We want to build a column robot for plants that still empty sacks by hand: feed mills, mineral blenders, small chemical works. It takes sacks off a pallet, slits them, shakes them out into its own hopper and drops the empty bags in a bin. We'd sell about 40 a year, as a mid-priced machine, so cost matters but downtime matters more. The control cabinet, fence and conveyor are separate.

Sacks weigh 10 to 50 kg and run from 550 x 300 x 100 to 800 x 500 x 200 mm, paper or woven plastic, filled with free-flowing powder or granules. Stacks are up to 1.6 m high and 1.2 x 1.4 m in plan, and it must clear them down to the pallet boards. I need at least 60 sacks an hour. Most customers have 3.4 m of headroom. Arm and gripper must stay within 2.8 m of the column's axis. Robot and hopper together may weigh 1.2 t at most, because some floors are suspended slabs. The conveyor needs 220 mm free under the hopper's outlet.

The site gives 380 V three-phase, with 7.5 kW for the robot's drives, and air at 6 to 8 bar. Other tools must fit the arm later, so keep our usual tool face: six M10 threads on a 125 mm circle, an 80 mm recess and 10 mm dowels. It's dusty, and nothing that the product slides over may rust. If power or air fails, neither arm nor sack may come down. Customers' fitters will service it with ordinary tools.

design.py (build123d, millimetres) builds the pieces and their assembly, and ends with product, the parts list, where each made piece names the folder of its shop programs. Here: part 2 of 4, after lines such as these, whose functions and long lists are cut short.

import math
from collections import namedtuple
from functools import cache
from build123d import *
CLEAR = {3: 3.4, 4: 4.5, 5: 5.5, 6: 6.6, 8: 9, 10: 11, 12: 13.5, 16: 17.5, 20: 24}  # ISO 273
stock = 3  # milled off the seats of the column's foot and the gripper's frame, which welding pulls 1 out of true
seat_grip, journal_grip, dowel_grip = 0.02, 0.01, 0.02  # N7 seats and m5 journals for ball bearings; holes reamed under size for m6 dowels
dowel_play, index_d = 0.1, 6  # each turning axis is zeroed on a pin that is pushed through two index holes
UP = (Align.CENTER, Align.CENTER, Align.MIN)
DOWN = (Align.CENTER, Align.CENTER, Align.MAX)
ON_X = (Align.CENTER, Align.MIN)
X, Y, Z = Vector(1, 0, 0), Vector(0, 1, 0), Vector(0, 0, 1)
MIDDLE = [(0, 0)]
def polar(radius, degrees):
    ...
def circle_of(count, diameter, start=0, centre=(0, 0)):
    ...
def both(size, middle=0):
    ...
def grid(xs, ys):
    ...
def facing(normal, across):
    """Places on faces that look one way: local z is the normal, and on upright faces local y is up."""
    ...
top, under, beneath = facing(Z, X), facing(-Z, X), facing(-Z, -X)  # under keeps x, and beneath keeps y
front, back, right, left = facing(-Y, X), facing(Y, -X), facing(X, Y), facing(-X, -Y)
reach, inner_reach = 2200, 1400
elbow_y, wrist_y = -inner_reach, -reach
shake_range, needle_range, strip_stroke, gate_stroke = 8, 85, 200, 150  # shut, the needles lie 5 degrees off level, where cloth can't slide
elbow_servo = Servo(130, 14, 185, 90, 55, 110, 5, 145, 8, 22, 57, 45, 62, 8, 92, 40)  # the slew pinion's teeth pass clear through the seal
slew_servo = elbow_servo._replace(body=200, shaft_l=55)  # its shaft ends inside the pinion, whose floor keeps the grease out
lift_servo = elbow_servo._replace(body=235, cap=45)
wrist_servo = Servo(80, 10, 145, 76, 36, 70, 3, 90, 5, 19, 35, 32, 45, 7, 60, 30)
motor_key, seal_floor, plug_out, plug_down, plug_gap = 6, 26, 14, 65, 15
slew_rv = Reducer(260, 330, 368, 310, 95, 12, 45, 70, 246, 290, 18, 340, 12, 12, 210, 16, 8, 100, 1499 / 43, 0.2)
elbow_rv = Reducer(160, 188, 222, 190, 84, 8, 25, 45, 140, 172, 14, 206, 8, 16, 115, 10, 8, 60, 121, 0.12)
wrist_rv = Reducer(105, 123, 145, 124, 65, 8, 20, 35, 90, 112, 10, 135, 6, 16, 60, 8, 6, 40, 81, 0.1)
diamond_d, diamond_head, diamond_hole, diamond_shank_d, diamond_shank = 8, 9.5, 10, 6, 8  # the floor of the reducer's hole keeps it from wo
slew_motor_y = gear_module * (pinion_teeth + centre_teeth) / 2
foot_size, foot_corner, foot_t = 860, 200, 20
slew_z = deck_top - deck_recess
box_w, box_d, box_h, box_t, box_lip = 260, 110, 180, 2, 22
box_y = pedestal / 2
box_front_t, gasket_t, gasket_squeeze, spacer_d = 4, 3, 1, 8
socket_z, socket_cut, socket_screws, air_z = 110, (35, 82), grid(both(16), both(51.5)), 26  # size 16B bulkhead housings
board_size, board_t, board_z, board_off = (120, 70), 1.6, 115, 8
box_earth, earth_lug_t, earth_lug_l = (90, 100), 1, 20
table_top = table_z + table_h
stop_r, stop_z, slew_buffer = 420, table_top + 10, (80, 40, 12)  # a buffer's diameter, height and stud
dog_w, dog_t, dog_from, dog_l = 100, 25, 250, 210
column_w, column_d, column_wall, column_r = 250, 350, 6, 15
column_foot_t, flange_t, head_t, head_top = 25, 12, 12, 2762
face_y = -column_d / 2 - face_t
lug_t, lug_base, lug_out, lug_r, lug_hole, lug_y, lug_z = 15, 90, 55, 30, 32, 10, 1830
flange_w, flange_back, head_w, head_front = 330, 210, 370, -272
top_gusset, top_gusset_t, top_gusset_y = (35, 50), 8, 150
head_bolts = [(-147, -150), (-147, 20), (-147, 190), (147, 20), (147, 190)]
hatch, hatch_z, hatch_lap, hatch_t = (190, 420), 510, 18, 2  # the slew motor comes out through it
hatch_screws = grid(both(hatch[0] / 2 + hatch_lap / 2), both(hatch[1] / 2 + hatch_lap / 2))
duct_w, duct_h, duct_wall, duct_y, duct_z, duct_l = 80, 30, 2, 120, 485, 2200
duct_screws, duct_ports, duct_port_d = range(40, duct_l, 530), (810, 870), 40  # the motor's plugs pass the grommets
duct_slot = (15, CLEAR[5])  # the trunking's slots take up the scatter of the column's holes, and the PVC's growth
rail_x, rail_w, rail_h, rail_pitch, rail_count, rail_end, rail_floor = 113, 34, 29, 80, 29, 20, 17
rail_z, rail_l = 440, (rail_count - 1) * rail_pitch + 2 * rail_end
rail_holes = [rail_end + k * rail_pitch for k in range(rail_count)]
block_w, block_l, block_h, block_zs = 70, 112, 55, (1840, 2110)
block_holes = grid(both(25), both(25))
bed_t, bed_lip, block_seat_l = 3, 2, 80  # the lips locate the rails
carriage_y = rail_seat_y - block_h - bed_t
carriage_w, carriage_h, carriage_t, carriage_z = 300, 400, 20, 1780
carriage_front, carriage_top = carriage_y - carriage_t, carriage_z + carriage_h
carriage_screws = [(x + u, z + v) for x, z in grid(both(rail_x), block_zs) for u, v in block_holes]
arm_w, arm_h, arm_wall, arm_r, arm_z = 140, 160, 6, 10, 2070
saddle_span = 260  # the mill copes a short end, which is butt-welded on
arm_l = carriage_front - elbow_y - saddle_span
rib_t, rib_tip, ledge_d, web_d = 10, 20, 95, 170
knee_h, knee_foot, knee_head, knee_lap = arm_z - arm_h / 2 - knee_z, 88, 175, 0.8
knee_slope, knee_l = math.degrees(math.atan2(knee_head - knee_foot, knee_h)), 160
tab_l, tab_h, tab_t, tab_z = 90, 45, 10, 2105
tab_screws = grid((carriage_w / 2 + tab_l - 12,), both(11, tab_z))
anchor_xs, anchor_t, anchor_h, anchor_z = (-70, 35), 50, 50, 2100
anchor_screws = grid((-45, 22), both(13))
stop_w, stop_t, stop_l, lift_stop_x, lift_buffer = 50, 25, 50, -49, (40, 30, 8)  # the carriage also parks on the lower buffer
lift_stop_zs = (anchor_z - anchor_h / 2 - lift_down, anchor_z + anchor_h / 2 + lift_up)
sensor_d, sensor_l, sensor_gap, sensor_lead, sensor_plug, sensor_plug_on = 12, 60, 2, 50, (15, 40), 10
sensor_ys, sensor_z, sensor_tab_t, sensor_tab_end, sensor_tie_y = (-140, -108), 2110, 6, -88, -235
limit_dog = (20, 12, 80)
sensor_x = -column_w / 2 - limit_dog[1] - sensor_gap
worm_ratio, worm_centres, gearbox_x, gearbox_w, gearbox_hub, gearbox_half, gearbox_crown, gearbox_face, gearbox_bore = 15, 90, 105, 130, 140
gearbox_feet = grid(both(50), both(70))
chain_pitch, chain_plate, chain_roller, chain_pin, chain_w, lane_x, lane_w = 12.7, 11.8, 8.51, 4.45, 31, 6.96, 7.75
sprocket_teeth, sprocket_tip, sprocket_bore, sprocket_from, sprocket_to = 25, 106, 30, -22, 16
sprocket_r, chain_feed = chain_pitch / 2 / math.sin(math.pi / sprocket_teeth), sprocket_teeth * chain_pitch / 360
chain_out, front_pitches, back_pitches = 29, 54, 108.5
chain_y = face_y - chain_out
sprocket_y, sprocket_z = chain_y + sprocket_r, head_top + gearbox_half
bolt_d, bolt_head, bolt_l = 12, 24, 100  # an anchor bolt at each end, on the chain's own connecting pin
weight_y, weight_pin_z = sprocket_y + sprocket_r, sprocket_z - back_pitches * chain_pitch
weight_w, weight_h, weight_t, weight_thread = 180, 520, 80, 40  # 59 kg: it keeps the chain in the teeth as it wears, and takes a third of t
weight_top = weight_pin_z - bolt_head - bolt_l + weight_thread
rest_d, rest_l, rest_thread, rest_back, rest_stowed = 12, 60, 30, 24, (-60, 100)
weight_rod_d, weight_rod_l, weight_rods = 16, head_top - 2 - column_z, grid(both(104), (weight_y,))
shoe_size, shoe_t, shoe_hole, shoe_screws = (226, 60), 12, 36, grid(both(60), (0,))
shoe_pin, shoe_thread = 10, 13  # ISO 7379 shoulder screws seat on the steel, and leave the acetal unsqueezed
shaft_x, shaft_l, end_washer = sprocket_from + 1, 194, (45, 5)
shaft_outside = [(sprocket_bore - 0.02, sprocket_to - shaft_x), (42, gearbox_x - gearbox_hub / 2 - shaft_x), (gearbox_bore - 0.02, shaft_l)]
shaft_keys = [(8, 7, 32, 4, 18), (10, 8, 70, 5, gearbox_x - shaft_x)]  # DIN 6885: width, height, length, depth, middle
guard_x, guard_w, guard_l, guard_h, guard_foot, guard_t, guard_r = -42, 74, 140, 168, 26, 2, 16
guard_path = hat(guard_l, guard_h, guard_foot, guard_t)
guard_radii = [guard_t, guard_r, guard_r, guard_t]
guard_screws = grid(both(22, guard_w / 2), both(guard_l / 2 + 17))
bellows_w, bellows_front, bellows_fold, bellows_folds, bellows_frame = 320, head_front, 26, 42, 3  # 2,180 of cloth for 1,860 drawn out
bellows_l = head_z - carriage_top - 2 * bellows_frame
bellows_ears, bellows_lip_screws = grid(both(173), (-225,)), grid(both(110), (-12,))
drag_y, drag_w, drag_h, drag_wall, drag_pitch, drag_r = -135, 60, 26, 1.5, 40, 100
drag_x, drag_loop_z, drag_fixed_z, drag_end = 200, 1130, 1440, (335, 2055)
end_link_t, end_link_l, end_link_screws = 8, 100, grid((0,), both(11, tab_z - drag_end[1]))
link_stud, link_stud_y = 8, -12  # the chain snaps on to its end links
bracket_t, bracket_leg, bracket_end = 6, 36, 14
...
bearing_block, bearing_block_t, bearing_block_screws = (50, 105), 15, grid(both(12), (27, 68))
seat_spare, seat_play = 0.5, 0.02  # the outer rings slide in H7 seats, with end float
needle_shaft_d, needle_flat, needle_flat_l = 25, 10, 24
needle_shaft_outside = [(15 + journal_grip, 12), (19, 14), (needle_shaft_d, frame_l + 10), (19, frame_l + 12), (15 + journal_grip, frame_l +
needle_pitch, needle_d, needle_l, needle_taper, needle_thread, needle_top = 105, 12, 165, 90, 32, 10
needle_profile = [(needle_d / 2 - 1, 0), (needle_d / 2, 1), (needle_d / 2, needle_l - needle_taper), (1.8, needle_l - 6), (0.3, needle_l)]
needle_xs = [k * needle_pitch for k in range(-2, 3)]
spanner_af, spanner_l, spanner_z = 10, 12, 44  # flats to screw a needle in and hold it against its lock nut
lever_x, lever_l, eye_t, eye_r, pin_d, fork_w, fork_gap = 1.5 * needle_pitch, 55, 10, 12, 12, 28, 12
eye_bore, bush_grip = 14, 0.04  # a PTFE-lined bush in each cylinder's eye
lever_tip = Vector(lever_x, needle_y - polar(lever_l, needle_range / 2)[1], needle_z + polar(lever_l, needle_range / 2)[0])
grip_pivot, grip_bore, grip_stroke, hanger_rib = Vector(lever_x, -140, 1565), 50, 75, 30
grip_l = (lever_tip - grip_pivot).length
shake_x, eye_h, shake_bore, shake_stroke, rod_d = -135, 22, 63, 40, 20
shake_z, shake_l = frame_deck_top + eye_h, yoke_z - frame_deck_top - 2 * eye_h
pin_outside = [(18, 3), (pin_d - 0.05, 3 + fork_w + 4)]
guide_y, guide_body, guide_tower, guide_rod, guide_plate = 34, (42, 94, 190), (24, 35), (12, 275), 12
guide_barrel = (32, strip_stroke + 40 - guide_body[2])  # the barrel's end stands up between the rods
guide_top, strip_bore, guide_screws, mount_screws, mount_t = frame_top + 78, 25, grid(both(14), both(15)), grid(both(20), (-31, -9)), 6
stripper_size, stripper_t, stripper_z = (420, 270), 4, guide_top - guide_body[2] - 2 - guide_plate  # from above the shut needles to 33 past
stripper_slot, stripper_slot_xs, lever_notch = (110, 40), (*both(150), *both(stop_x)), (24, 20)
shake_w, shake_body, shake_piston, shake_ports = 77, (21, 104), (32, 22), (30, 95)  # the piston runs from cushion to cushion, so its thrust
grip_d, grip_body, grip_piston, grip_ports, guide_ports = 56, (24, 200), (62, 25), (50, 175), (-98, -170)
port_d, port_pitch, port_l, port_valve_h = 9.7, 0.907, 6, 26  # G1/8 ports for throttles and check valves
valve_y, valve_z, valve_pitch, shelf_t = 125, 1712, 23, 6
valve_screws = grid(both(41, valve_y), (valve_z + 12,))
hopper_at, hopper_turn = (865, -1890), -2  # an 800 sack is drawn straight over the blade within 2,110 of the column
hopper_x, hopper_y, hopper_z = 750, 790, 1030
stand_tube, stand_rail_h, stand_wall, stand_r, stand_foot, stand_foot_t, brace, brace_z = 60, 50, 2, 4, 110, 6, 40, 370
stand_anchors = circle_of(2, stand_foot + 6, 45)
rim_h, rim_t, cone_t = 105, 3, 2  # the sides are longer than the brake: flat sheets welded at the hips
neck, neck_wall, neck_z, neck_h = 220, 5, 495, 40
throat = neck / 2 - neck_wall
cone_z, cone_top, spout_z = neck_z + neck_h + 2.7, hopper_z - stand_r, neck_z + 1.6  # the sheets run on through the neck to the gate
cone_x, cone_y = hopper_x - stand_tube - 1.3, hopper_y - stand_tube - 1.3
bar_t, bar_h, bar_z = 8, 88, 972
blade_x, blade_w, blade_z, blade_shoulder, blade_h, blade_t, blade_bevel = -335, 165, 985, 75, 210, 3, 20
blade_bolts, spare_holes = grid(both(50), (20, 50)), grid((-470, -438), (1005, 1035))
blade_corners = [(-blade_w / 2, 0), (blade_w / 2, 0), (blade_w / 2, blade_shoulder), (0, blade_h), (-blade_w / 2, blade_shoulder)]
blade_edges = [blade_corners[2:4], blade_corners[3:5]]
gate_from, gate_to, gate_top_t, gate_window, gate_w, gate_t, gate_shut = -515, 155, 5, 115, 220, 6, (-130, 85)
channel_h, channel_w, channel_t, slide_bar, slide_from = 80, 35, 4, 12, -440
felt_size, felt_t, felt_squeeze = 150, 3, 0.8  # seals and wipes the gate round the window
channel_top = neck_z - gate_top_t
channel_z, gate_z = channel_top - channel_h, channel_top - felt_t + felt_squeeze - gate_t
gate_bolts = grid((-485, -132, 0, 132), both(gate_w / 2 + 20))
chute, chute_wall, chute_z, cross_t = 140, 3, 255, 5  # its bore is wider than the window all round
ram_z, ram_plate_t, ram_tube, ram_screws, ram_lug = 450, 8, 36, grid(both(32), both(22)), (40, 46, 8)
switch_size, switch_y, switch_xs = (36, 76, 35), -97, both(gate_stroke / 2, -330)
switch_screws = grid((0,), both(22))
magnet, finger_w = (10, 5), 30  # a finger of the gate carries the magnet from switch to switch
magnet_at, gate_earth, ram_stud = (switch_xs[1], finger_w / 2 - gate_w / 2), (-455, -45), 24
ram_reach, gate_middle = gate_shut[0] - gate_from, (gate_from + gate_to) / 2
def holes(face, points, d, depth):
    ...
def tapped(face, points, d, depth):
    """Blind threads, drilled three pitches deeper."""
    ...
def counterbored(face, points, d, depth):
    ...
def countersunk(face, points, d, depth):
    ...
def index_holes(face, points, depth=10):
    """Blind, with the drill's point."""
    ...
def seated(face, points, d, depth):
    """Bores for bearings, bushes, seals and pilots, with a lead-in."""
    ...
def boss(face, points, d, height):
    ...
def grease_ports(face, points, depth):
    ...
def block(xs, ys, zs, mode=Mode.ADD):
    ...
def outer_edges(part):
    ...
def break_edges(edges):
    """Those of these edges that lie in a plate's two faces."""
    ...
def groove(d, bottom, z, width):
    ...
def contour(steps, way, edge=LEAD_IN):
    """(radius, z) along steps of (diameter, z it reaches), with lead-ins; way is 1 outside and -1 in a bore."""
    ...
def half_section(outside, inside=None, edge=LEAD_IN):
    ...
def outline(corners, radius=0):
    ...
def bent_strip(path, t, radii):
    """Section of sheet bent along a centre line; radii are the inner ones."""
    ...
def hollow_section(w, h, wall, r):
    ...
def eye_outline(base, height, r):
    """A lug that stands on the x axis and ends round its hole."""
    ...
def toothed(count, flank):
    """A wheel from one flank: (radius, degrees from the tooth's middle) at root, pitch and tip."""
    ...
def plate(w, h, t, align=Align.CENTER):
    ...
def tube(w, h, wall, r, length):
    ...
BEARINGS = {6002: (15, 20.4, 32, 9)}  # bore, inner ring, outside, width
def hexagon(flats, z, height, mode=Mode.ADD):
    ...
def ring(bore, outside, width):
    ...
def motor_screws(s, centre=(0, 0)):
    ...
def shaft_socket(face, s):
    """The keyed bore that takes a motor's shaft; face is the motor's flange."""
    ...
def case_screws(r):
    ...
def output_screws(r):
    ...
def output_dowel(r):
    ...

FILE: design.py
def make_limit_dog():
    return plate(*limit_dog, ON_X)


def make_stop_block():
    with BuildPart() as part:
        with BuildSketch():
            Rectangle(stop_w, stop_t)
        extrude(amount=stop_l)
        holes(front(0, -stop_t / 2, chain_out), MIDDLE, lift_buffer[2], stop_t)
    return part.part


def make_lifting_lug():
    with BuildPart() as part:
        extrude(eye_outline(lug_base, lug_out, lug_r), lug_t)
        holes(top(z=lug_t), [(0, lug_out)], lug_hole, lug_t)
    return part.part


def make_top_flange():
    with BuildPart() as part:
        with BuildSketch():
            add(outline([(-flange_w / 2, face_y), (flange_w / 2, face_y), (flange_w / 2, flange_back), (-flange_w / 2, flange_back)], 6))
            RectangleRounded(column_w - 2 * column_wall, column_d - 2 * column_wall, column_r - column_wall, mode=Mode.SUBTRACT)
        extrude(amount=flange_t)
        break_edges(outer_edges(part))
        holes(top(z=flange_t), head_bolts, 10, flange_t)
    return part.part


def make_top_gusset():
    (out, down), land = top_gusset, 6
    with BuildPart() as part:
        extrude(outline([(0, 0), (out, 0), (out, -land), (land, -down), (0, -down)]), top_gusset_t / 2, both=True)
    return part.part


def make_head_plate():
    with BuildPart() as part:
        with BuildSketch():
            add(outline([(-head_w / 2, head_front), (head_w / 2, head_front), (head_w / 2, flange_back), (-head_w / 2, flange_back)], 6))
            with Locations(*grid((0,), both(sprocket_r, sprocket_y))):
                RectangleRounded(chain_w + 12, 26, 6, mode=Mode.SUBTRACT)
        extrude(amount=head_t)
        break_edges(outer_edges(part))
        holes(top(z=head_t), head_bolts, CLEAR[10], head_t)
        countersunk(under(gearbox_x, sprocket_y), gearbox_feet, 12, head_t)
        holes(top(guard_x, sprocket_y, head_t), guard_screws, 5, head_t)
        holes(top(z=head_t), bellows_ears, 5, head_t)
        holes(top(z=head_t), [rest_stowed], rest_d, head_t)
        seated(beneath(), weight_rods, weight_rod_d + 0.5, head_t)
    return part.part


def make_hatch_cover():
    with BuildPart() as part:
        with BuildSketch():
            RectangleRounded(hatch[0] + 2 * hatch_lap, hatch[1] + 2 * hatch_lap, 10)
        extrude(amount=hatch_t)
        break_edges(part.edges())
        holes(top(z=hatch_t), hatch_screws, CLEAR[5], hatch_t)
    return part.part


def make_duct():
    with BuildPart() as part:
        block(both(duct_w / 2 - duct_wall), (0, duct_l), (0, duct_h - duct_wall))
        block(both(duct_w / 2 - 2 * duct_wall), (duct_wall, duct_l), (duct_wall, duct_h), Mode.SUBTRACT)
        for x in both(duct_w / 2 - duct_wall):  # beads that the lid snaps over
            block(both(0.5, x), (0, duct_l), (duct_h - 6, duct_h - duct_wall))
        with BuildSketch():
            with Locations(*grid((0,), duct_screws)):
                SlotOverall(*duct_slot, rotation=90)
        extrude(amount=duct_wall, mode=Mode.SUBTRACT)
        holes(top(0, -duct_z, duct_wall), grid((0,), duct_ports), duct_port_d + 8, duct_wall)
    return part.part


def make_duct_lid():
    with BuildPart() as part:
        block(both(duct_w / 2), (0, duct_l), (duct_h - 9, duct_h))
        block(both(duct_w / 2 - duct_wall), (0, duct_l), (0, duct_h - duct_wall), Mode.SUBTRACT)
        block(both(duct_w / 2 - duct_wall + 0.5), (0, duct_l), (duct_h - 6, duct_h - duct_wall), Mode.SUBTRACT)
    return part.part


def rail_section(play=0):
    half = [(rail_w / 2, 0), (rail_w / 2, 9), (rail_w / 2 - 4, 13), (rail_w / 2 - 4, 17), (rail_w / 2, 21), (rail_w / 2, rail_h - 3), (rail_w / 2 - 3, rail_h + play)]
    return outline([(x + play, y) for x, y in half] + [(-x - play, y) for x, y in half[::-1]])


@cache
def make_rail():
    with BuildPart() as part:
        with BuildSketch(Plane.XZ):
            add(rail_section())
        extrude(amount=-rail_l)
        holes(top(z=rail_h), grid((0,), rail_holes), CLEAR[8], rail_h)
        holes(top(z=rail_h), grid((0,), rail_holes), 14, rail_h - rail_floor)
    return part.part


@cache
def make_rail_bed():
    with BuildPart() as part:
        block(both(rail_w / 2 + bed_lip), (0, rail_l), (-bed_t, bed_lip))
        block(both(rail_w / 2), (0, rail_l), (0, bed_lip), Mode.SUBTRACT)
        holes(top(), grid((0,), rail_holes), CLEAR[8], bed_t)
    return part.part


@cache
def make_block_bed():
    with BuildPart() as part:
        block(both(block_w / 2), both(block_seat_l / 2), (0, bed_t))
        holes(top(z=bed_t), block_holes, CLEAR[8], bed_t)
    return part.part


@cache
def make_guide_block():
    with BuildPart() as part:
        block(both(block_w / 2), both(block_seat_l / 2), (7.5, block_h))
        block(both(block_w / 2 - 1), both(block_l / 2), (8, block_h - 2))  # ball returns and wipers
        with BuildSketch(Plane.XZ):
            add(rail_section(0.03))
        extrude(amount=block_l, both=True, mode=Mode.SUBTRACT)
        holes(top(z=block_h), block_holes, 8, 13)
    return part.part


@cache
def make_sensor():
    with BuildPart() as part:
        Cylinder(sensor_d / 2, sensor_l, align=DOWN)
    return part.part


@cache
def make_sensor_plug():
    """About its mouth."""
    d, length = sensor_plug
    with BuildPart() as part:
        Cylinder(d / 2, length / 3, align=DOWN)
        with Locations((0, 0, -length / 3)):
            Cone(d / 4, d / 2 - 1, 2 * length / 3, align=DOWN)
        holes(top(), MIDDLE, sensor_d, sensor_plug_on)
    return part.part


# ---- Lift drive; the gearbox's origin is the middle of its output
def make_gearbox():
    worm = front(0, -gearbox_half, worm_centres)
    with BuildPart() as part:
        with BuildSketch(Plane.YZ):
            add(outline([(-gearbox_half, -gearbox_half), (gearbox_half, -gearbox_half), (gearbox_half, gearbox_crown), (-gearbox_half, gearbox_crown)], 6))
        extrude(amount=gearbox_w / 2, both=True)
        for side in (right(gearbox_w / 2), left(-gearbox_w / 2)):
            with BuildSketch(Plane(side)):  # cast pockets round the output flange
                with Locations((0, (gearbox_crown - gearbox_half) / 2 + 6)):
                    RectangleRounded(2 * gearbox_half - 24, gearbox_crown + gearbox_half - 36, 8)
                Circle(80, mode=Mode.SUBTRACT)
                with PolarLocations(110, 4, 45):
                    Rectangle(90, 7, mode=Mode.SUBTRACT)
            extrude(amount=-14, mode=Mode.SUBTRACT)
            boss(side, MIDDLE, 110, 3)
            holes(side * Pos(0, 0, 3), MIDDLE, 80, 5)
            holes(side, circle_of(8, 130, 22.5), 10, 14)
        with BuildSketch(Plane(front(0, -gearbox_half))):
            with Locations((0, -48), (0, 16)):
                RectangleRounded(gearbox_w - 28, 54, 6)
            with Locations((0, worm_centres)):
                RectangleRounded(gearbox_w - 28, 76, 6)
                Circle(44, mode=Mode.SUBTRACT)
        extrude(amount=-12, mode=Mode.SUBTRACT)
        boss(back(0, gearbox_half, worm_centres), MIDDLE, 96, gearbox_face - gearbox_half - 16)
        with BuildSketch(Plane(back(0, gearbox_face, worm_centres))):
            RectangleRounded(lift_servo.frame, lift_servo.frame, 8)
        extrude(amount=-20)
        holes(back(0, gearbox_face, worm_centres), MIDDLE, lift_servo.pilot, lift_servo.pilot_h + 1)
        holes(back(0, gearbox_face, worm_centres), motor_screws(lift_servo), lift_servo.screw, 20)
        holes(worm, MIDDLE, 72, 8)
        holes(worm, MIDDLE, 38.06, gearbox_half + gearbox_face)
        holes(right(19), MIDDLE, 156, 38)
        holes(right(gearbox_hub), MIDDLE, 50.06, 2 * gearbox_hub)
        holes(under(z=-gearbox_half), gearbox_feet, 12, 22)
    return part.part


def make_worm_cap():
    with BuildPart() as part:
        revolve(half_section([(72, 7)]), Axis.Z)
    return part.part


def make_worm():
    with BuildPart() as part:
        boss(under(z=-lift_servo.pilot_h - 2), MIDDLE, 38, gearbox_face + gearbox_half - 15.1)
        shaft_socket(top(), lift_servo)
    return part.part


def make_worm_wheel():
    with BuildPart() as part:
        Cylinder(25, gearbox_hub)
        Cylinder(76, 37.9)
        Torus(worm_centres, 19.2, mode=Mode.SUBTRACT)
        Cylinder(gearbox_bore / 2, gearbox_hub, mode=Mode.SUBTRACT)
        block(both(5), (0, gearbox_bore / 2 + 3.3), both(gearbox_hub / 2), Mode.SUBTRACT)
    return part.part


def make_drive_shaft():
    with BuildPart() as part:
        revolve(half_section(shaft_outside), Axis.Z)
        for (width, _, length, depth, middle), d in zip(shaft_keys, (sprocket_bore, gearbox_bore)):
            with BuildSketch(Plane(back(0, d / 2, middle))):
                SlotOverall(length, width, rotation=90)
            extrude(amount=-depth, mode=Mode.SUBTRACT)
        for end in (under(), top(z=shaft_l)):
            tapped(end, MIDDLE, 10, 18)
    return part.part


def make_end_washer():
    return ring(CLEAR[10], *end_washer)


def make_sprocket():
    flank = [(sprocket_r - chain_roller / 2 + 1, 6), (sprocket_r, 2.3), (sprocket_tip / 2, 1)]
    with BuildPart() as part:
        boss(top(z=sprocket_from), MIDDLE, 2 * sprocket_r - chain_plate, sprocket_to - sprocket_from)
        for z in both(lane_x):
            extrude(Pos(0, 0, z) * toothed(sprocket_teeth, flank), 3.5, both=True)
        holes(top(z=chain_w / 2), circle_of(sprocket_teeth, 2 * sprocket_r, 180), 1.01 * chain_roller, chain_w)
        holes(top(z=sprocket_to), MIDDLE, sprocket_bore, sprocket_to - sprocket_from)
        block(both(4), (0, sprocket_bore / 2 + 3.3), (sprocket_from, sprocket_to), Mode.SUBTRACT)
    return part.part


def make_chain():
    front_run = [(-sprocket_r, -k * chain_pitch) for k in range(front_pitches, 0, -1)]
    wrap = [polar(sprocket_r, 180 - 360 * k / sprocket_teeth) for k in range(sprocket_teeth // 2 + 1)]
    back_run = [(sprocket_r, -(k + 0.5) * chain_pitch) for k in range(math.ceil(back_pitches))]
    ends = [front_run[0], back_run[-1]]
    with BuildPart() as part:
        with BuildSketch():
            with BuildLine():
                Line(ends[0], (-sprocket_r, 0))
                ThreePointArc((-sprocket_r, 0), (0, sprocket_r), (sprocket_r, 0))
                Line((sprocket_r, 0), ends[1])
            trace(line_width=chain_plate)
            with Locations(*ends):
                Circle(chain_plate / 2)
        extrude(amount=chain_w / 2, both=True)
        for z in both(lane_x):
            block(both(2 * sprocket_r), both(sprocket_z), both(lane_w / 2, z), Mode.SUBTRACT)
        boss(top(z=1 - chain_w / 2), front_run[1:] + wrap + back_run[:-1], chain_roller, chain_w - 2)
        boss(top(z=1 - chain_w / 2), ends, chain_pin, chain_w - 2)
    return part.part


@cache
def make_anchor_bolt():
    """About its pin: two tongues take the place of the chain's last inner links."""
    with BuildPart() as part:
        for x in both(lane_x):
            block(both(lane_w / 2 - 0.1, x), both(6), (-bolt_head / 2, 0))
            boss(right(x - lane_w / 2 + 0.1), MIDDLE, 12, lane_w - 0.2)
        block(both(chain_w / 2), both(7), (-bolt_head, -bolt_head / 2))
        boss(under(z=-bolt_head), MIDDLE, bolt_d, bolt_l)
        holes(right(chain_w / 2), MIDDLE, chain_pin + 0.05, chain_w)
    return part.part


def make_counterweight():
    with BuildPart() as part:
        block(both(weight_w / 2), (-weight_h, 0), both(weight_t / 2))
        tapped(back(), MIDDLE, bolt_d, weight_thread + 5)
        for end in (back(), front(y=-weight_h)):
            tapped(end, shoe_screws, 8, 18)
        tapped(left(-weight_w / 2, -weight_h / 2, -rest_back), MIDDLE, rest_d, rest_thread)
    return part.part


@cache
def make_weight_shoe():
    with BuildPart() as part:
        with BuildSketch():
            RectangleRounded(*shoe_size, 4)
            with Locations(*[(x + math.copysign(10, x), 0) for x, _ in weight_rods]):
                SlotCenterToCenter(20, weight_rod_d + 1, mode=Mode.SUBTRACT)
        extrude(amount=shoe_t)
        holes(top(z=shoe_t), MIDDLE, shoe_hole, shoe_t)
        holes(top(z=shoe_t), shoe_screws, shoe_pin + 0.2, shoe_t)
    return part.part


@cache
def shoulder_screw(length):
    with BuildPart() as part:
        Cylinder(8, 7, align=UP)
        Cylinder(shoe_pin / 2, length, align=DOWN)
        boss(under(z=-length), MIDDLE, 8, shoe_thread)
        hexagon(5, 7, -4, Mode.SUBTRACT)
    return part.part


@cache
def make_weight_rod():
    with BuildPart() as part:
        Cylinder(weight_rod_d / 2, weight_rod_l, align=UP)
        tapped(under(), MIDDLE, 8, 20)
    return part.part


def make_guard():
    with BuildPart() as part:
        extrude(bent_strip(guard_path, guard_t, guard_radii), guard_w)
        holes(back(y=guard_t), [(y, x) for x, y in guard_screws], CLEAR[5], guard_t)
    return part.part


def make_guard_side():
    with BuildPart() as part:
        with BuildSketch() as shape:
            Rectangle(guard_l - guard_t, guard_h - guard_t / 2, align=ON_X)
            fillet(shape.vertices().group_by(Axis.Y)[-1], guard_r)
        extrude(amount=guard_t)
    return part.part


def bellows_section(inset, wall):
    x, y = bellows_w / 2 - inset, bellows_front + inset
    half = [(x, y), (x, face_y - 2), (x - wall, face_y - 2), (x - wall, y + wall)]
    return outline(half + [(-u, v) for u, v in half[::-1]])


def make_bellows():
    with BuildPart() as part:
        loft([Pos(0, 0, bellows_l * k / (2 * bellows_folds)) * bellows_section(bellows_fold * (k % 2), 1) for k in range(2 * bellows_folds + 1)], ruled=True)
    return part.part


def make_bellows_foot():
    with BuildPart() as part:
        extrude(bellows_section(0, bellows_fold), bellows_frame)
        block(both(carriage_w / 2 - 20), (carriage_front - 2, carriage_front), (-22, 0))
        holes(front(0, carriage_front - 2), bellows_lip_screws, CLEAR[5], 2)
    return part.part


def make_bellows_head():
    with BuildPart() as part:
        extrude(bellows_section(0, bellows_fold), bellows_frame)
        for x, y in bellows_ears:
            block((x * 0.9, x * 1.05), both(12, y), (0, bellows_frame))
        holes(top(z=bellows_frame), bellows_ears, CLEAR[5], bellows_frame)
    return part.part


def drag_path():
    centre, end = Vector(drag_x + drag_r, drag_loop_z), Vector(*drag_end)
    leave = math.degrees(math.atan2((end - centre).Y, (end - centre).X) - math.acos(drag_r / (end - centre).length))
    with BuildLine() as path:
        Line((drag_x, drag_fixed_z), (drag_x, drag_loop_z))
        loop = ThreePointArc((drag_x, drag_loop_z), centre - Y * drag_r, centre + Vector(*polar(drag_r, leave)))
        Line(loop @ 1, end)
    return Wire(path.edges())


def make_drag_chain():
    path = drag_path()
    links = [(k + 0.5) * drag_pitch / path.length for k in range(1, int(path.length / drag_pitch) - 1)]
    with BuildPart() as part:
        with BuildSketch():
            trace(path, drag_h)
        extrude(amount=drag_w / 2, both=True)
        with BuildSketch():
            trace(path, drag_h - 2 * drag_wall)
        extrude(amount=drag_w / 2 - drag_wall, both=True, mode=Mode.SUBTRACT)
        with Locations(*[Plane(path @ u, path % u, Z) for u in links]):  # gaps between the crossbars
            Box(drag_pitch / 3, 2 * drag_h, drag_w - 10, mode=Mode.SUBTRACT)
        holes(under(drag_x, drag_fixed_z + link_stud_y, -drag_w / 2), MIDDLE, link_stud, drag_wall)
        holes(top(drag_end[0], drag_end[1] + link_stud_y, drag_w / 2), MIDDLE, link_stud, drag_wall)
    return part.part


@cache
def make_end_link():
    with BuildPart() as part:
        with BuildSketch():
            with Locations((0, end_link_l / 2 - 25)):
                SlotOverall(end_link_l, drag_h, rotation=90)
        extrude(amount=end_link_t)
        holes(top(z=end_link_t), end_link_screws, 6, end_link_t)
        boss(under(), [(0, -link_stud_y)], link_stud, drag_wall + 0.1)
        with Locations(under(0, link_stud_y, -drag_wall - 0.1)):
            Cone(link_stud / 2 + 0.5, link_stud / 2 - 0.5, 2, align=UP)
    return part.part


def make_chain_carrier():
    with BuildPart() as part:
        extrude(bent_strip(carrier_path, bracket_t, [bracket_t] * 2), tab_h / 2, both=True)
        holes(front(0, carriage_front - bracket_t, -tab_z), tab_screws, CLEAR[6], bracket_t)
        holes(front(drag_end[0], carrier_y - bracket_t / 2, drag_end[1] - tab_z), end_link_screws, CLEAR[6], bracket_t)
    return part.part


def make_chain_holder():
    with BuildPart() as part:
        extrude(bent_strip(holder_path, bracket_t, [bracket_t]), tab_h / 2, both=True)
        holes(right(column_w / 2 + bracket_t, 0, -holder_z), holder_screws, CLEAR[6], bracket_t)
        holes(back(drag_x, holder_y + bracket_t / 2, drag_fixed_z - holder_z), end_link_screws, CLEAR[6], bracket_t)
    return part.part


# ---- Carriage and inner arm
def make_carriage_plate():
    face = top(0, -carriage_z, carriage_t)
    with BuildPart() as part:
        with BuildSketch():
            RectangleRounded(carriage_w, carriage_h, 3, align=ON_X)
        extrude(amount=carriage_t)
        break_edges(part.edges())
        holes(face, carriage_screws, CLEAR[8], carriage_t)
        holes(face * Pos(0, anchor_z), anchor_screws, 10, carriage_t)
        holes(face * Pos(0, carriage_top), bellows_lip_screws, 5, carriage_t)
    return part.part


def make_inner_arm():
    return tube(arm_w, arm_h, arm_wall, arm_r, arm_l)


def make_arm_saddle():
    with BuildPart() as part:
        extrude(hollow_section(arm_w, arm_h, arm_wall, arm_r), saddle_span)
        holes(back(0, arm_h / 2, saddle_span), MIDDLE, elbow_drum.d, arm_h)
    return part.part


def make_knee_side():
    with BuildPart() as part:
        extrude(outline([(0, 0), (knee_foot, 0), (knee_head, knee_h + knee_lap), (0, knee_h + knee_lap)]), arm_wall)
    return part.part


def make_knee_front():
    return plate(arm_w - 2 * arm_wall, knee_l, arm_wall, ON_X)


def make_carriage_ledge():
    half = [(carriage_w / 2 - 4, 0), (carriage_w / 2 - 4, rib_tip), (arm_w / 2 + 6, ledge_d)]
    with BuildPart() as part:
        extrude(outline(half + [(-x, y) for x, y in half[::-1]]), rib_t)
    return part.part

def make_carriage_web():
    width = (carriage_w - arm_w) / 2 - 4
    with BuildPart() as part:
        extrude(outline([(0, 0), (width, 0), (width, rib_tip), (8, web_d), (0, web_d)]), rib_t / 2, both=True)
    return part.part


def make_carriage_tab():
    with BuildPart() as part:
        block((0, tab_l), both(tab_h / 2), (0, tab_t))
        holes(top(-carriage_w / 2, -tab_z, tab_t), tab_screws, 6, tab_t)
    return part.part


def make_sensor_tab():
    with BuildPart() as part:
        with BuildSketch() as shape:
            with Locations((carriage_front, 0)):
                Rectangle(sensor_tab_end - carriage_front, tab_h, align=(Align.MIN, Align.CENTER))
            fillet(shape.vertices().group_by(Axis.X)[-1], 6)
        extrude(amount=sensor_tab_t)
        holes(top(z=sensor_tab_t), grid(sensor_ys, (0,)), sensor_d + 0.5, sensor_tab_t)
        holes(top(z=sensor_tab_t), grid((sensor_tie_y,), both(12)), 8, sensor_tab_t)  # for a cable tie
    return part.part


def make_chain_anchor():
    """Its face z = 0 lies on the back of the carriage plate."""
    with BuildPart() as part:
        block(anchor_xs, both(anchor_h / 2), (-anchor_t, 0))
        holes(back(0, anchor_h / 2, carriage_y - chain_y), MIDDLE, CLEAR[bolt_d], anchor_h)
        counterbored(under(z=-anchor_t), anchor_screws, 10, anchor_t)
    return part.part


def make_stop_lug():
    half = [(pad_seats[0] * Pos(x, 0)).position for x in both(pad_size[0] / 2)]
    half = sorted([(p.X, p.Y) for p in half] + [(50, 200)], key=lambda p: p[1])
    with BuildPart() as part:
        extrude(outline(half + [(-x, y) for x, y in half[::-1]]), stop_lug_t)
        for face in pad_seats:
            tapped(face, MIDDLE, 6, 16)
    return part.part


def cable_post(height):
    with BuildPart() as part:
        with BuildSketch() as shape:
            Rectangle(post_w, height, align=ON_X)
            fillet(shape.vertices().group_by(Axis.Y)[-1], 5)
        extrude(amount=post_t)
        holes(top(z=post_t), grid((0,), range(height - 20, 40, -60 if height > 150 else -30)), tie_hole, post_t)
    return part.part


def make_arm_post():
    return cable_post(arm_post[2])


def make_elbow_post():
    with BuildPart() as part:
        add(cable_post(elbow_post[2]))
        break_edges(part.edges().filter_by_position(Axis.Y, 1, elbow_post[2] + 1))
    return part.part


def make_lead_post():
    return cable_post(lead_post[2])


def make_post_stay():
    with BuildPart() as part:
        with BuildSketch():
            Polygon((0, 0), (stay_l, 0), (stay_l, 16), (40, stay_h), (0, stay_h), align=None)
            with Locations((62, 0)):
                SlotOverall(70, 40, mode=Mode.SUBTRACT)
        extrude(amount=post_t)
    return part.part


# ---- Elbow and wrist
def flange_screws(d):
    return circle_of(d.count, d.pcd, 180 / d.count)


def flange_steps(d, s):
    height = d.spigot + d.rim
    return [(d.bore - 0.1, d.spigot), (d.recess - 1, height)], [(s.hub + 4, height - seal_floor), (s.seal_d, height - s.pilot_h - 1), (s.pilot, height)]


def drum_seats(d, r, inside):
    revolve(outline([(0, 0), *contour(inside, -1), (0, d.height)]).rotate(Axis.X, 90), Axis.Z, mode=Mode.SUBTRACT)
    tapped(under(z=inside[0][1]), case_screws(r), r.screw, 2.25 * r.screw)
    tapped(top(z=d.height - d.rim), flange_screws(d), d.screw, 2.4 * d.screw)


def motor_flange(d, s):
    face = top(z=d.spigot + d.rim)
    with BuildPart() as part:
        revolve(half_section(*flange_steps(d, s)), Axis.Z)
        groove(d.bore, d.bore - 2 * ring_depth, 4, ring_groove)
        counterbored(face, flange_screws(d), d.screw, d.rim)
        tapped(face, motor_screws(s), s.screw, 2.25 * s.screw)
        grease_ports(face, circle_of(2, d.plug_pcd), d.spigot + d.rim)
    return part.part


def make_elbow_drum():
    d = elbow_drum
    with BuildPart() as part:
        revolve(half_section([(d.d, d.height)]), Axis.Z)
        drum_seats(d, elbow_rv, elbow_inside)
        index_holes(front(0, -d.d / 2, elbow_index_z - d.z), MIDDLE)
    return part.part


def wrist_outline():
    with BuildSketch() as shape:
        Circle(wrist_drum.d / 2)
        Rectangle(forearm_w, wrist_neck, align=ON_X)
        fillet([v for v in shape.vertices() if 1 < v.Y < wrist_neck - 1], wrist_blend)
    return shape.sketch


def make_wrist_drum():
    d = wrist_drum
    with BuildPart() as part:
        extrude(wrist_outline(), d.height)
        split(bisect_by=Plane((0, wrist_slope_y, d.height), X, (0, wrist_slope_h, wrist_neck - wrist_slope_y)), keep=Keep.BOTTOM)
        drum_seats(d, wrist_rv, wrist_inside)
        index_holes(beneath(), wrist_index)
    return part.part


def make_elbow_flange():
    return motor_flange(elbow_drum, elbow_servo)


def make_wrist_flange():
    d = wrist_drum
    with BuildPart() as part:
        add(motor_flange(d, wrist_servo))
        holes(top(z=d.spigot + d.rim), [drum_clip], clip_screw, d.rim)
    return part.part


def make_forearm_hub():
    with BuildPart() as part:
        revolve(half_section(hub_outside, hub_inside), Axis.Z)
        holes(top(z=hub_h), output_screws(elbow_rv), CLEAR[elbow_rv.out_screw], hub_web)
        holes(top(z=hub_h), output_dowel(elbow_rv), diamond_shank_d - dowel_grip, hub_web)
        tapped(under(), hub_cover_screws, 4, 10)
    return part.part


def make_hub_cover():
    with BuildPart() as part:
        Cylinder(hub_d / 2, hub_cover_t, align=UP)
        holes(under(), hub_cover_screws, CLEAR[4], hub_cover_t)
    return part.part


def make_forearm():
    with BuildPart() as part:
        extrude(hollow_section(forearm_w, forearm_h, forearm_wall, forearm_r), forearm_l)
        holes(back(0, forearm_h / 2, 0), MIDDLE, hub_d, forearm_h)
    return part.part


def make_elbow_dog():
    return plate(*elbow_dog, post_w, Align.MIN)


def make_tool_flange():
    with BuildPart() as part:
        revolve(half_section(tool_outside, tool_inside), Axis.Z)
        holes(top(z=tool_h), output_screws(wrist_rv), CLEAR[wrist_rv.out_screw], tool_h)
        holes(top(z=tool_h), output_dowel(wrist_rv), diamond_shank_d - dowel_grip, tool_h)
        holes(top(z=tool_h), tool_bolts, 10, tool_h)
        holes(top(z=tool_h), tool_dowels, 10 - dowel_grip, tool_h)
    return part.part


# ---- Gripper
def make_yoke_plate():
    half = [(yoke_end, yoke_w / 2), (-60, yoke_w / 2), (shake_x - 50, yoke_nose)]
    with BuildPart() as part:
        extrude(outline(half + [(x, -y) for x, y in half[::-1]], 15), yoke_t)
        break_edges(part.edges())
        holes(top(z=yoke_t), tool_bolts, CLEAR[10], yoke_t)
        holes(top(z=yoke_t), tool_dowels, 10 + dowel_play, yoke_t)
        holes(top(z=yoke_t), wrist_index, index_d, yoke_t)
        holes(top(z=yoke_t), MIDDLE, tool_inside[-1][0], yoke_t)  # under the wrist's drain plug
        holes(top(z=yoke_t), [yoke_clip], clip_screw, yoke_t)
    return part.part


def make_yoke_post():
    drop = yoke_z - hinge_z
    with BuildPart() as part:
        extrude(eye_outline(hanger_w, drop, hanger_w / 2), hanger_t / 2, both=True)
        seated(top(0, drop, hanger_t / 2), MIDDLE, hinge_d, hanger_t)
        holes(right(hanger_w / 2, drop), MIDDLE, 6, hanger_w / 2)  # a set screw keeps the shaft from turning here
    return part.part


def make_cylinder_eye():
    with BuildPart() as part:
        extrude(eye_outline(36, eye_h, eye_r), eye_t / 2, both=True)
        seated(top(0, eye_h, eye_t / 2), MIDDLE, eye_bore, eye_t)
    return part.part


def make_cylinder_hanger():
    """A rib from tube to tube under the deck, with the cylinder's eye."""
    drop = frame_top - grip_pivot.Z
    with BuildPart() as part:
        with BuildSketch():
            Rectangle(2 * needle_y - frame_tube, hanger_rib, align=ON_X)
            with Locations((-grip_pivot.Y, 0)):
                add(eye_outline(90, drop, eye_r))
            with Locations((needle_y - frame_tube / 2, 0)):
                Rectangle(2 * frame_tube, frame_tube, align=Align.MIN, mode=Mode.SUBTRACT)
        extrude(amount=eye_t / 2, both=True)
        seated(top(-grip_pivot.Y, drop, eye_t / 2), MIDDLE, eye_bore, eye_t)
    return part.part


def make_post_tie():
    with BuildPart() as part:
        Cylinder(tie_d / 2, 2 * hinge_y - hanger_t, align=UP)
    return part.part


def make_level_stop():
    with BuildPart() as part:
        Box(stop_bar, stop_bar, yoke_z - frame_deck_top - pad_gap - upper_pad[1], align=UP)
        tapped(under(), MIDDLE, 8, shoe_thread + 3)
    return part.part


def make_valve_shelf():
    start, pad, end = -hinge_y - hanger_t / 2, hinge_y - hanger_t / 2, valve_y + 50
    with BuildPart() as part:
        extrude(outline([(start, 18), (pad, 18), (pad, -10), (end, -10), (end, 34), (start, 34)], 3), shelf_t)
        holes(top(0, -valve_z, shelf_t), valve_screws, 4, shelf_t)
    return part.part


def make_valve_island():
    with BuildPart() as part:
        block(both(46), (-6, 30), (0, 18))
        for k in (-1, 0, 1):
            block(both(11, k * valve_pitch), (0, 34), (18, 50))
        holes(top(-valve_y, -valve_z, 18), valve_screws, CLEAR[4], 18)
    return part.part


@cache
def make_valve_coil():
    with BuildPart() as part:
        block(both(11), (-28, 0), (20, 50))
        block(both(10), (-26, -4), (50, 74))
        fillet(part.edges().filter_by(Axis.Z), 3)
        boss(front(0, -28, 35), MIDDLE, 14, 7)
    return part.part


def make_frame_deck():
    face = top(z=frame_deck_t)
    with BuildPart() as part:
        with BuildSketch():
            RectangleRounded(frame_l - 8, 2 * needle_y + frame_tube - 12, 4)
            with Locations(*frame_windows):
                RectangleRounded(*frame_window, 10, mode=Mode.SUBTRACT)
            RectangleRounded(guide_body[0] + 2, guide_body[1] + 2, 4, mode=Mode.SUBTRACT)
            with Locations((drop_slot_x, 0)):
                SlotOverall(*drop_slot, mode=Mode.SUBTRACT)
        extrude(amount=frame_deck_t)
        break_edges(part.edges().filter_by(lambda edge: abs(edge.center().Y) > guide_body[1] / 2 + 2 or abs(edge.center().X) > frame_l / 3))  # the outline, and the windows that the air tubes pass
        holes(face, [(sack_sensor_x, 0)], sensor_d + 0.5, frame_deck_t)
        for y in both(pillow_y):
            holes(face * Pos(hinge_x, y), pillow_screws, CLEAR[8], frame_deck_t)
    return part.part


def make_strip_mount():
    height = guide_top - frame_deck_top
    with BuildPart() as part:
        with BuildSketch() as shape:
            Rectangle(guide_body[1], height, align=ON_X)
            fillet(shape.vertices().group_by(Axis.Y)[-1], 6)
        extrude(amount=mount_t)
        holes(top(0, height, mount_t), mount_screws, CLEAR[6], mount_t)
    return part.part


def make_frame_tube():
    return tube(frame_tube, frame_tube, frame_wall, 4, frame_tube_l)


def make_frame_leg():
    with BuildPart() as part:
        block(both(frame_tube / 2), (0, frame_top - leg_z), (0, leg_t))
        block(both(frame_tube), (0, leg_seat_l), (leg_t - stock, leg_t), Mode.SUBTRACT)
        holes(top(0, needle_z - leg_z, leg_t), bearing_block_screws, 6, leg_t)
    return part.part


def make_bearing_block():
    (width, height), (_, _, seat, depth) = bearing_block, BEARINGS[6002]
    with BuildPart() as part:
        with BuildSketch():
            with Locations((0, height / 2 - width / 2)):
                RectangleRounded(width, height, 8)
        extrude(amount=bearing_block_t)
        seated(under(), MIDDLE, seat + seat_play, depth + seat_spare)
        holes(under(), MIDDLE, seat - 6, bearing_block_t)
        holes(top(z=bearing_block_t), bearing_block_screws, CLEAR[6], bearing_block_t)
    return part.part


def make_pillow_block():
    height = hinge_z - frame_deck_top
    with BuildPart() as part:
        with BuildSketch() as shape:
            Rectangle(pillow_l, pillow_foot, align=ON_X)
            add(eye_outline(2 * pillow_r, height, pillow_r))
            fillet([v for v in shape.vertices() if abs(v.Y - pillow_foot) < 0.01 and abs(v.X) < pillow_l / 3], 6)
        extrude(amount=pillow_t)
        seated(top(0, height, pillow_t), MIDDLE, bush_d - seat_grip, bush_w - bush_proud)
        holes(top(0, height, pillow_t), MIDDLE, bush_d - 5, pillow_t)
        holes(front(z=pillow_t / 2), pillow_screws, 8, pillow_foot)
    return part.part


def make_hinge_shaft():
    with BuildPart() as part:
        revolve(half_section([(hinge_d - 0.04, hinge_shaft_l)]), Axis.Z)
        for z in (clip_land, hinge_shaft_l - clip_land - 1.35):  # DIN 6799 size 12
            groove(hinge_d, 12, z, 1.35)
    return part.part


@cache
def make_pivot_pin():
    with BuildPart() as part:
        revolve(half_section(pin_outside), Axis.Z)
        groove(pin_d, 9, 3 + fork_w + 0.1, 1.15)  # DIN 6799 size 9
    return part.part


@cache
def make_needle_shaft():
    middle = needle_shaft_outside[-1][1] / 2
    with BuildPart() as part:
        revolve(half_section(needle_shaft_outside), Axis.Z)
        for x in needle_xs:
            block(both(needle_shaft_d), (-needle_shaft_d, -needle_flat), both(needle_flat_l / 2, middle + x), Mode.SUBTRACT)
        holes(front(0, -needle_flat, middle), grid((0,), needle_xs), needle_d, needle_shaft_d)
    return part.part


@cache
def make_shaft_lever():
    hub_r = 22
    with BuildPart() as part:
        with BuildSketch():
            Circle(hub_r)
            add(eye_outline(2 * hub_r - 1, lever_l, eye_r))
        extrude(amount=eye_t / 2, both=True)
        holes(top(z=eye_t / 2), MIDDLE, needle_shaft_d + 0.4, eye_t)
        seated(top(z=eye_t / 2), [(0, lever_l)], eye_bore, eye_t)
    return part.part


@cache
def make_needle():
    with BuildPart() as part:
        with BuildSketch(Plane.XZ):
            Polygon((0, 0), *needle_profile, (0, needle_l), align=None)
        revolve(axis=Axis.Z)
        for way in (1, -1):
            block(both(needle_d), (way * spanner_af / 2, way * needle_d), both(spanner_l / 2, spanner_z), Mode.SUBTRACT)
    return part.part


def fork(z, way, depth, length):
    """A clevis with its pin along y at height z; its shank lies toward way."""
    block(both(eye_r), both(fork_w / 2), (z, z + way * length))
    boss(front(0, fork_w / 2, z), MIDDLE, 2 * eye_r, fork_w)
    block(both(eye_r), both(fork_gap / 2), (z - way * eye_r, z + way * depth), Mode.SUBTRACT)
    holes(front(0, -fork_w / 2, z), MIDDLE, pin_d, fork_w)


def make_shake_cylinder():
    with BuildPart() as part:
        with BuildSketch(Plane.XY.offset(shake_body[0])) as shape:
            Rectangle(shake_w, shake_w)
            chamfer(shape.vertices(), 9)
            with PolarLocations(shake_w / 2, 3, 180, 270):
                with GridLocations(1, 24, 1, 2):
                    Rectangle(8, 5, mode=Mode.SUBTRACT)  # reed switch slots
        extrude(amount=shake_body[1] - shake_body[0])
        fork(0, 1, 16, shake_body[0])
        holes(back(y=shake_w / 2), grid((0,), shake_ports), port_d, port_l + 2)
        holes(under(z=shake_piston[0]), MIDDLE, shake_bore, shake_piston[1] + shake_stroke)
        holes(top(z=shake_body[1]), MIDDLE, rod_d + 0.06, 10)
    return part.part


def make_shake_rod():
    with BuildPart() as part:
        boss(top(z=shake_piston[0]), MIDDLE, shake_bore - 0.06, shake_piston[1])
        boss(top(z=shake_piston[0]), MIDDLE, rod_d, shake_l - 30 - shake_piston[0])
        fork(shake_l, -1, 16, 32)
    return part.part


@cache
def make_grip_cylinder():
    with BuildPart() as part:
        boss(top(z=grip_body[0]), MIDDLE, grip_d, grip_body[1] - grip_body[0])
        fillet(part.edges().filter_by(GeomType.CIRCLE), 4)
        boss(top(z=grip_body[1]), MIDDLE, 36, 14)
        fork(0, 1, 20, grip_body[0])
        holes(front(y=-grip_d / 2), grid((0,), grip_ports), port_d, port_l + 2)
        holes(under(z=grip_piston[0]), MIDDLE, grip_bore, grip_piston[1] + grip_stroke)
        holes(top(z=grip_body[1] + 14), MIDDLE, rod_d + 0.06, 60)
    return part.part


@cache
def make_grip_rod():
    with BuildPart() as part:
        boss(top(z=grip_piston[0]), MIDDLE, grip_bore - 0.06, grip_piston[1])
        boss(top(z=grip_piston[0]), MIDDLE, rod_d, grip_l - 42 - grip_piston[0])
        fork(grip_l, -1, 34, 46)
    return part.part


def make_strip_cylinder():
    (width, length, height), guides = guide_body, grid((0,), both(guide_y))
    with BuildPart() as part:
        Box(width, length, height, align=DOWN)
        chamfer(part.edges().filter_by(Axis.Z), 3)
        boss(top(), guides, *guide_tower)
        boss(top(), MIDDLE, *guide_barrel)
        holes(right(width / 2), grid((0,), guide_ports), port_d, port_l + 2)
        holes(top(z=guide_tower[1]), guides, guide_rod[0] + 0.06, height + guide_tower[1])
        holes(top(z=guide_barrel[1] - 15), MIDDLE, strip_bore, 15 + strip_stroke)
        holes(under(z=-height), MIDDLE, 12.06, 15)
        holes(left(-width / 2), mount_screws, 6, 12)
    return part.part


def make_strip_slide():
    piston_z = guide_top + guide_barrel[1] - 30 - stripper_z
    with BuildPart() as part:
        Box(guide_body[0] - 2, guide_body[1] - 2, guide_plate, align=UP)
        boss(top(z=guide_plate), grid((0,), both(guide_y)), *guide_rod)
        boss(top(z=guide_plate), MIDDLE, 12, piston_z - guide_plate)
        boss(top(z=piston_z), MIDDLE, strip_bore - 0.06, 15)
        holes(under(), guide_screws, 6, guide_plate)
    return part.part


def make_stripper_plate():
    with BuildPart() as part:
        with BuildSketch():
            RectangleRounded(*stripper_size, 25)
            with Locations(*grid(stripper_slot_xs, (0,))):
                SlotOverall(*stripper_slot, rotation=90, mode=Mode.SUBTRACT)
            with Locations(*grid(both(lever_x), both(stripper_size[1] / 2))):
                RectangleRounded(lever_notch[0], 2 * lever_notch[1], 4, mode=Mode.SUBTRACT)
        extrude(amount=stripper_t)
        break_edges(part.edges())
        holes(under(), guide_screws, CLEAR[6], stripper_t)
    return part.part


# ---- Hopper
def stand_member(w, h, length):
    return tube(w, h, stand_wall, stand_r, length)


def make_stand_leg():
    return stand_member(stand_tube, stand_tube, hopper_z - stand_foot_t - cone_t)


def stand_rail(length):
    with BuildPart() as part:
        add(stand_member(stand_tube, stand_rail_h, length))
        break_edges(outer_edges(part))
    return part.part


def make_front_rail():
    return stand_rail(2 * (hopper_x - stand_tube))


def make_side_rail():
    return stand_rail(2 * (hopper_y - stand_tube))


def make_front_brace():
    return stand_member(brace, brace, 2 * (hopper_x - stand_tube))


def make_side_brace():
    return stand_member(brace, brace, 2 * (hopper_y - stand_tube))


def make_stand_foot():
    with BuildPart() as part:
        with BuildSketch():
            RectangleRounded(stand_foot, stand_foot, 8)
        extrude(amount=stand_foot_t)
        holes(top(z=stand_foot_t), stand_anchors, CLEAR[10], stand_foot_t)
    return part.part


def make_leg_cap():
    with BuildPart() as part:
        with BuildSketch():
            RectangleRounded(stand_tube, stand_tube, stand_r)
        extrude(amount=cone_t)
    return part.part


def make_long_rim():
    with BuildPart() as part:
        add(plate(2 * (hopper_x - stand_r), rim_h, rim_t, ON_X))
        break_edges(part.edges().filter_by_position(Axis.Y, 1, rim_h + 1))
    return part.part


def make_side_rim():
    with BuildPart() as part:
        add(plate(2 * (hopper_y - stand_r - rim_t), rim_h, rim_t, ON_X))
        break_edges(part.edges().group_by(Axis.Y)[-1])
    return part.part


def cone_sheet(half_width, run):
    slant = math.hypot(run - throat, cone_top - cone_z)
    spout = (cone_z - spout_z) / (cone_top - cone_z)
    lip = throat - spout * (half_width - throat)
    with BuildPart() as part:
        extrude(outline([(-lip, -spout * slant), (lip, -spout * slant), (half_width, slant), (-half_width, slant)]), cone_t)
        inside, outside = (part.edges().group_by(Axis.Z)[k] for k in (0, -1))
        break_edges(inside.group_by(Axis.Y)[-1] + outside.group_by(Axis.Y)[1])  # the mouth, and the hips beside their welds
    return part.part


def cone_place(turn, run):
    return Rot(0, 0, turn) * Pos(0, -throat, cone_z) * Rot(180 - math.degrees(math.atan2(cone_top - cone_z, run - throat)), 0, 0)


def make_front_sheet():
    return cone_sheet(cone_x, cone_y)


def make_side_sheet():
    return cone_sheet(cone_y, cone_x)


def make_hopper_neck():
    return tube(neck, neck, neck_wall, neck_wall + 1, neck_h)


def make_crossbar():
    foot = throat + (cone_x - throat) * (bar_z - cone_z) / (cone_top - cone_z)
    half = [(foot, 0), (cone_x, cone_top - bar_z), (cone_x, bar_h - 12), (cone_x - 30, bar_h)]
    with BuildPart() as part:
        extrude(outline(half + [(-x, y) for x, y in half[::-1]]), bar_t)
        break_edges(part.edges() - part.edges().filter_by_position(Axis.Y, 1, cone_top - bar_z - 1))  # its sloped ends are welded
        holes(top(blade_x, blade_z - bar_z, bar_t), blade_bolts, CLEAR[8], bar_t)
        holes(top(0, -bar_z, bar_t), spare_holes, CLEAR[8], bar_t)
    return part.part


def make_blade():
    with BuildPart() as part:
        extrude(outline(blade_corners), blade_t)
        holes(top(z=blade_t), blade_bolts, CLEAR[8], blade_t)
        for start, end in blade_edges:
            along = (Vector(end) - Vector(start)).normalized()
            split(bisect_by=Plane(start, along, Z.rotate(Axis((0, 0, 0), along), blade_bevel)), keep=Keep.BOTTOM)
    return part.part


def make_gate_top():
    with BuildPart() as part:
        block((gate_from, gate_to), both(gate_w / 2 + channel_w), (0, gate_top_t))
        break_edges(part.edges())
        with BuildSketch():
            RectangleRounded(gate_window, gate_window, 8)
        extrude(amount=gate_top_t, mode=Mode.SUBTRACT)
        holes(top(z=gate_top_t), gate_bolts, CLEAR[8], gate_top_t)
        holes(top(z=gate_top_t), [gate_earth], 6, gate_top_t)
        for x in switch_xs:
            holes(top(x, switch_y, gate_top_t), switch_screws, 4, gate_top_t)
    return part.part


def make_gate_seal():
    with BuildPart() as part:
        with BuildSketch():
            RectangleRounded(felt_size, felt_size, 12)
            RectangleRounded(gate_window, gate_window, 8, mode=Mode.SUBTRACT)
        extrude(amount=felt_t)
    return part.part


def make_gate_channel():
    with BuildPart() as part:
        block(both(channel_h / 2), (0, channel_w), both((gate_to - gate_from) / 2))
        block(both(channel_h / 2 - channel_t), (channel_t, channel_w), both(gate_to - gate_from), Mode.SUBTRACT)
        break_edges(part.edges())
        holes(right(channel_h / 2), [(abs(y) - gate_w / 2, x - gate_middle) for x, y in gate_bolts[::2]], CLEAR[8], channel_h)
    return part.part


def make_slide_bar():
    return plate(slide_bar, slide_bar, gate_to - slide_from)


def make_gate_cross():
    return plate(gate_w, gate_z - slide_bar - channel_z, cross_t, ON_X)


def make_chute():
    return tube(chute, chute, chute_wall, 2 * chute_wall, gate_z - chute_z - 1)


def make_gate():
    (heel, nose), side, tip = gate_shut, gate_w / 2 - 1, magnet_at[0] - finger_w / 2
    with BuildPart() as part:
        extrude(outline([(tip, -side), (nose, -side), (nose, side), (heel, side), (heel, finger_w - side), (tip, finger_w - side)], 4), gate_t)
        holes(top(z=gate_t), [magnet_at], magnet[0] + 0.2, gate_t)
    return part.part


def make_gate_lug():
    with BuildPart() as part:
        block(both(ram_lug[0] / 2), (-ram_lug[1], 0), (0, ram_lug[2]))
        holes(top(0, ram_z - gate_z, ram_lug[2]), MIDDLE, CLEAR[10], ram_lug[2])
    return part.part


def make_ram_plate():
    with BuildPart() as part:
        block(both(gate_w / 2), (channel_z - ram_z, channel_top - ram_z), (0, ram_plate_t))
        holes(top(z=ram_plate_t), MIDDLE, ram_tube + 1, ram_plate_t)
        holes(top(z=ram_plate_t), ram_screws, CLEAR[6], ram_plate_t)
    return part.part


@cache
def make_gate_switch():
    with BuildPart() as part:
        Box(*switch_size, align=UP)
        fillet(part.edges().filter_by(Axis.Y).group_by(Axis.Z)[-1], 3)
        boss(front(0, -switch_size[1] / 2, switch_size[2] / 2), MIDDLE, 18, 8)  # gland
        counterbored(top(z=switch_size[2]), switch_screws, 4, switch_size[2])
    return part.part


def make_gate_actuator():
    motor = left(-24, 12, -85)
    with BuildPart() as part:
        block(both(42), both(30), (-8, 0))
        block(both(24), (-36, 50), (-125, -8))
        with BuildSketch(Plane(motor)):
            RectangleRounded(90, 90, 6)
        extrude(amount=70)
        with BuildSketch(Plane(motor * Pos(0, 0, 70))) as shape:
            Rectangle(100, 100)
            chamfer(shape.vertices(), 14)
            with PolarLocations(50, 3, 180, 270):
                with GridLocations(1, 14, 1, 5):
                    Rectangle(12, 6, mode=Mode.SUBTRACT)  # cooling fins
        extrude(amount=135)
        with BuildSketch(Plane(motor * Pos(0, 0, 205))):  # fan cover
            RectangleRounded(102, 102, 30)
        extrude(amount=58)
        fillet(part.edges().group_by(Axis.X)[0], 12)
        block((-225, -135), (60, 98), both(36, -85))  # terminal box
        boss(top(), MIDDLE, ram_tube, ram_reach - gate_stroke - 6)
        holes(top(z=ram_reach - gate_stroke - 6), MIDDLE, 20.06, 10)
        holes(top(z=ram_reach - gate_stroke - 16), MIDDLE, 28, gate_stroke + 15)
        holes(top(), ram_screws, 6, 8)
    return part.part


def make_gate_ram():
    nut_z = ram_reach - gate_stroke - 31
    with BuildPart() as part:
        boss(top(z=nut_z), MIDDLE, 27.94, 15)
        boss(top(z=nut_z), MIDDLE, 20, ram_reach - nut_z)
        boss(top(z=ram_reach), MIDDLE, 10, ram_stud)
    return part.part


# ---- Places
def each(face, points, piece):
    return [face * Pos(*p) * piece for p in points]


elbow, wrist = Pos(0, elbow_y), Pos(0, wrist_y)
hopper = Pos(*hopper_at) * Rot(0, 0, hopper_turn)
halves, quarters = [Rot(0, 0, a) for a in (0, 180)], [Rot(0, 0, a) for a in (0, 90, 180, 270)]
rows = [wrist * half for half in halves]  # the far row of needles, then the near one
hanging = facing(Y, X)
slew_motor = top(0, slew_motor_y, table_top) * Rot(0, 0, 180)
lift_motor = back(gearbox_x, sprocket_y + gearbox_face, sprocket_z + worm_centres) * Rot(0, 0, -90)
elbow_motor, wrist_motor = top(0, elbow_y, elbow_top) * Rot(0, 0, 90), top(0, wrist_y, wrist_top) * Rot(0, 0, 90)
motors = [(slew_motor, slew_servo), (lift_motor, lift_servo), (elbow_motor, elbow_servo), (wrist_motor, wrist_servo)]
reducers = [(top(z=slew_z), slew_rv), (top(0, elbow_y, elbow_z), elbow_rv), (top(0, wrist_y, wrist_z), wrist_rv)]
box = top(0, box_y, foot_t)
box_sides = [box * left(-box_w / 2, box_d / 2, socket_z), box * right(box_w / 2, box_d / 2, socket_z)]
hatchway = box * back(0, box_d + box_front_t, box_h / 2)
board = box * back(0, box_t + board_off, board_z)
gearbox = Pos(gearbox_x, sprocket_y, sprocket_z)
shaft_ends = [left(sprocket_from, sprocket_y, sprocket_z), right(gearbox_x + gearbox_hub / 2, sprocket_y, sprocket_z)]
chain_ends = [Pos(0, chain_y, sprocket_z - front_pitches * chain_pitch), Pos(0, weight_y, weight_pin_z)]
shoes = [top(0, weight_y, weight_top), under(0, weight_y, weight_top - weight_h)]
stop_zs = (lift_stop_zs[0] - lift_buffer[1] - stop_t / 2, lift_stop_zs[1] + lift_buffer[1] + stop_t / 2)
stop_blocks = [front(lift_stop_x, face_y, z) for z in stop_zs]
buffers = [stop_blocks[0] * back(0, stop_t / 2, chain_out), stop_blocks[1] * front(0, -stop_t / 2, chain_out)]
slew_buffers = [front(-stop_r, -dog_t / 2, stop_z), back(-stop_r, dog_t / 2, stop_z)]
stop_lug = elbow * top(z=arm_z - arm_h / 2 - stop_lug_t)
elbow_buffers = [stop_lug * seat for seat in pad_seats]
service = back(0, column_d / 2, hatch_z)
duct = right(column_w / 2, duct_y, duct_z)
end_links = [back(drag_x, drag_y + drag_w / 2, drag_fixed_z), front(drag_end[0], drag_y - drag_w / 2, drag_end[1])]
anchor = front(0, carriage_y, anchor_z)

grip_way = (lever_tip - grip_pivot).normalized()
grips = [row * Plane(grip_pivot, X.cross(grip_way), grip_way).location for row in rows]
shaker = wrist * top(shake_x, 0, shake_z)
pivots = [shaker, shaker * Pos(0, 0, shake_l)] + [grip * Pos(0, 0, z) for grip in grips for z in (0, grip_l)]
shaft_seats = [row * side(way * frame_l / 2, needle_y, needle_z) for row in rows for side, way in ((right, 1), (left, -1))]
island = wrist * right(hinge_x + hanger_w / 2 + shelf_t, valve_y, valve_z)
actuator = hopper * right(gate_from, 0, ram_z)
strip = wrist * top(z=guide_top)
pillows = [wrist * Pos(hinge_x) * half * front(0, pillow_t / 2 - pillow_y, frame_deck_top) for half in halves]
strip_ports = [strip * right(guide_body[0] / 2, 0, z) for z in guide_ports]
throttles = strip_ports[:1] + [grip * front(0, -grip_d / 2, grip_ports[1]) for grip in grips]
check_valves = strip_ports[1:] + [grip * front(0, -grip_d / 2, grip_ports[0]) for grip in grips] + [shaker * back(0, shake_w / 2, z) for z in shake_ports]
level_stop = wrist * top(stop_x, 0, frame_deck_top + pad_gap + upper_pad[1])
limit_sensors, sack_sensor = [right(sensor_x, y, sensor_z) for y in sensor_ys], wrist * under(sack_sensor_x, 0, sack_sensor_z)
lead_clips = [wrist * top(*drum_clip, wrist_top), wrist * top(*yoke_clip, tool_z) * Rot(0, 0, 90)]
earths = [box * back(y=box_t) * Pos(*box_earth), hopper * top(*gate_earth, neck_z)]
gate_switches = [hopper * top(x, switch_y, neck_z) for x in switch_xs]


def spot(place, x=0, y=0, z=0):
    return (place * Pos(x, y, z)).position


def way_of(place, direction=Z):
    return spot(place, *direction) - place.position


def over_hopper(x):
    """Slew, elbow and wrist that hold the gripper in line with the blade, x from the hopper's middle."""
    at, a, b = spot(hopper, x), inner_reach, reach - inner_reach
    bend = math.acos((at.length**2 - a**2 - b**2) / (2 * a * b))
    slew, bend = math.degrees(math.atan2(at.X, -at.Y) - math.atan2(b * math.sin(bend), a + b * math.cos(bend))), math.degrees(bend)
    return {"slew": round(slew, 1), "elbow": round(bend, 1), "wrist": round(hopper_turn - slew - bend, 1)}


# ---- Cables are lists of corners: (body, point, radius)
def run(body, *points, radius=32):
    return [(body, Vector(p), radius) for p in points]


def beside(corners, offset):
    """The corners of one lead in a bundle that follows these; offset holds at the first."""
    ways = [(b[1] - a[1]).normalized() for a, b in zip(corners, corners[1:])]
    lead, offset = [], Vector(offset)
    for (body, point, radius), a, b in zip(corners, ways[:1] + ways, ways + ways[-1:]):
        mitre = offset - a * (offset.dot(a + b) / a.dot(a + b))
        inward = (b - a * a.dot(b)).normalized() if (b - a).length > 1e-6 else Vector()
        lead.append((body, point + mitre, radius - offset.dot(inward)))
        offset = mitre - b * mitre.dot(b)
    return lead
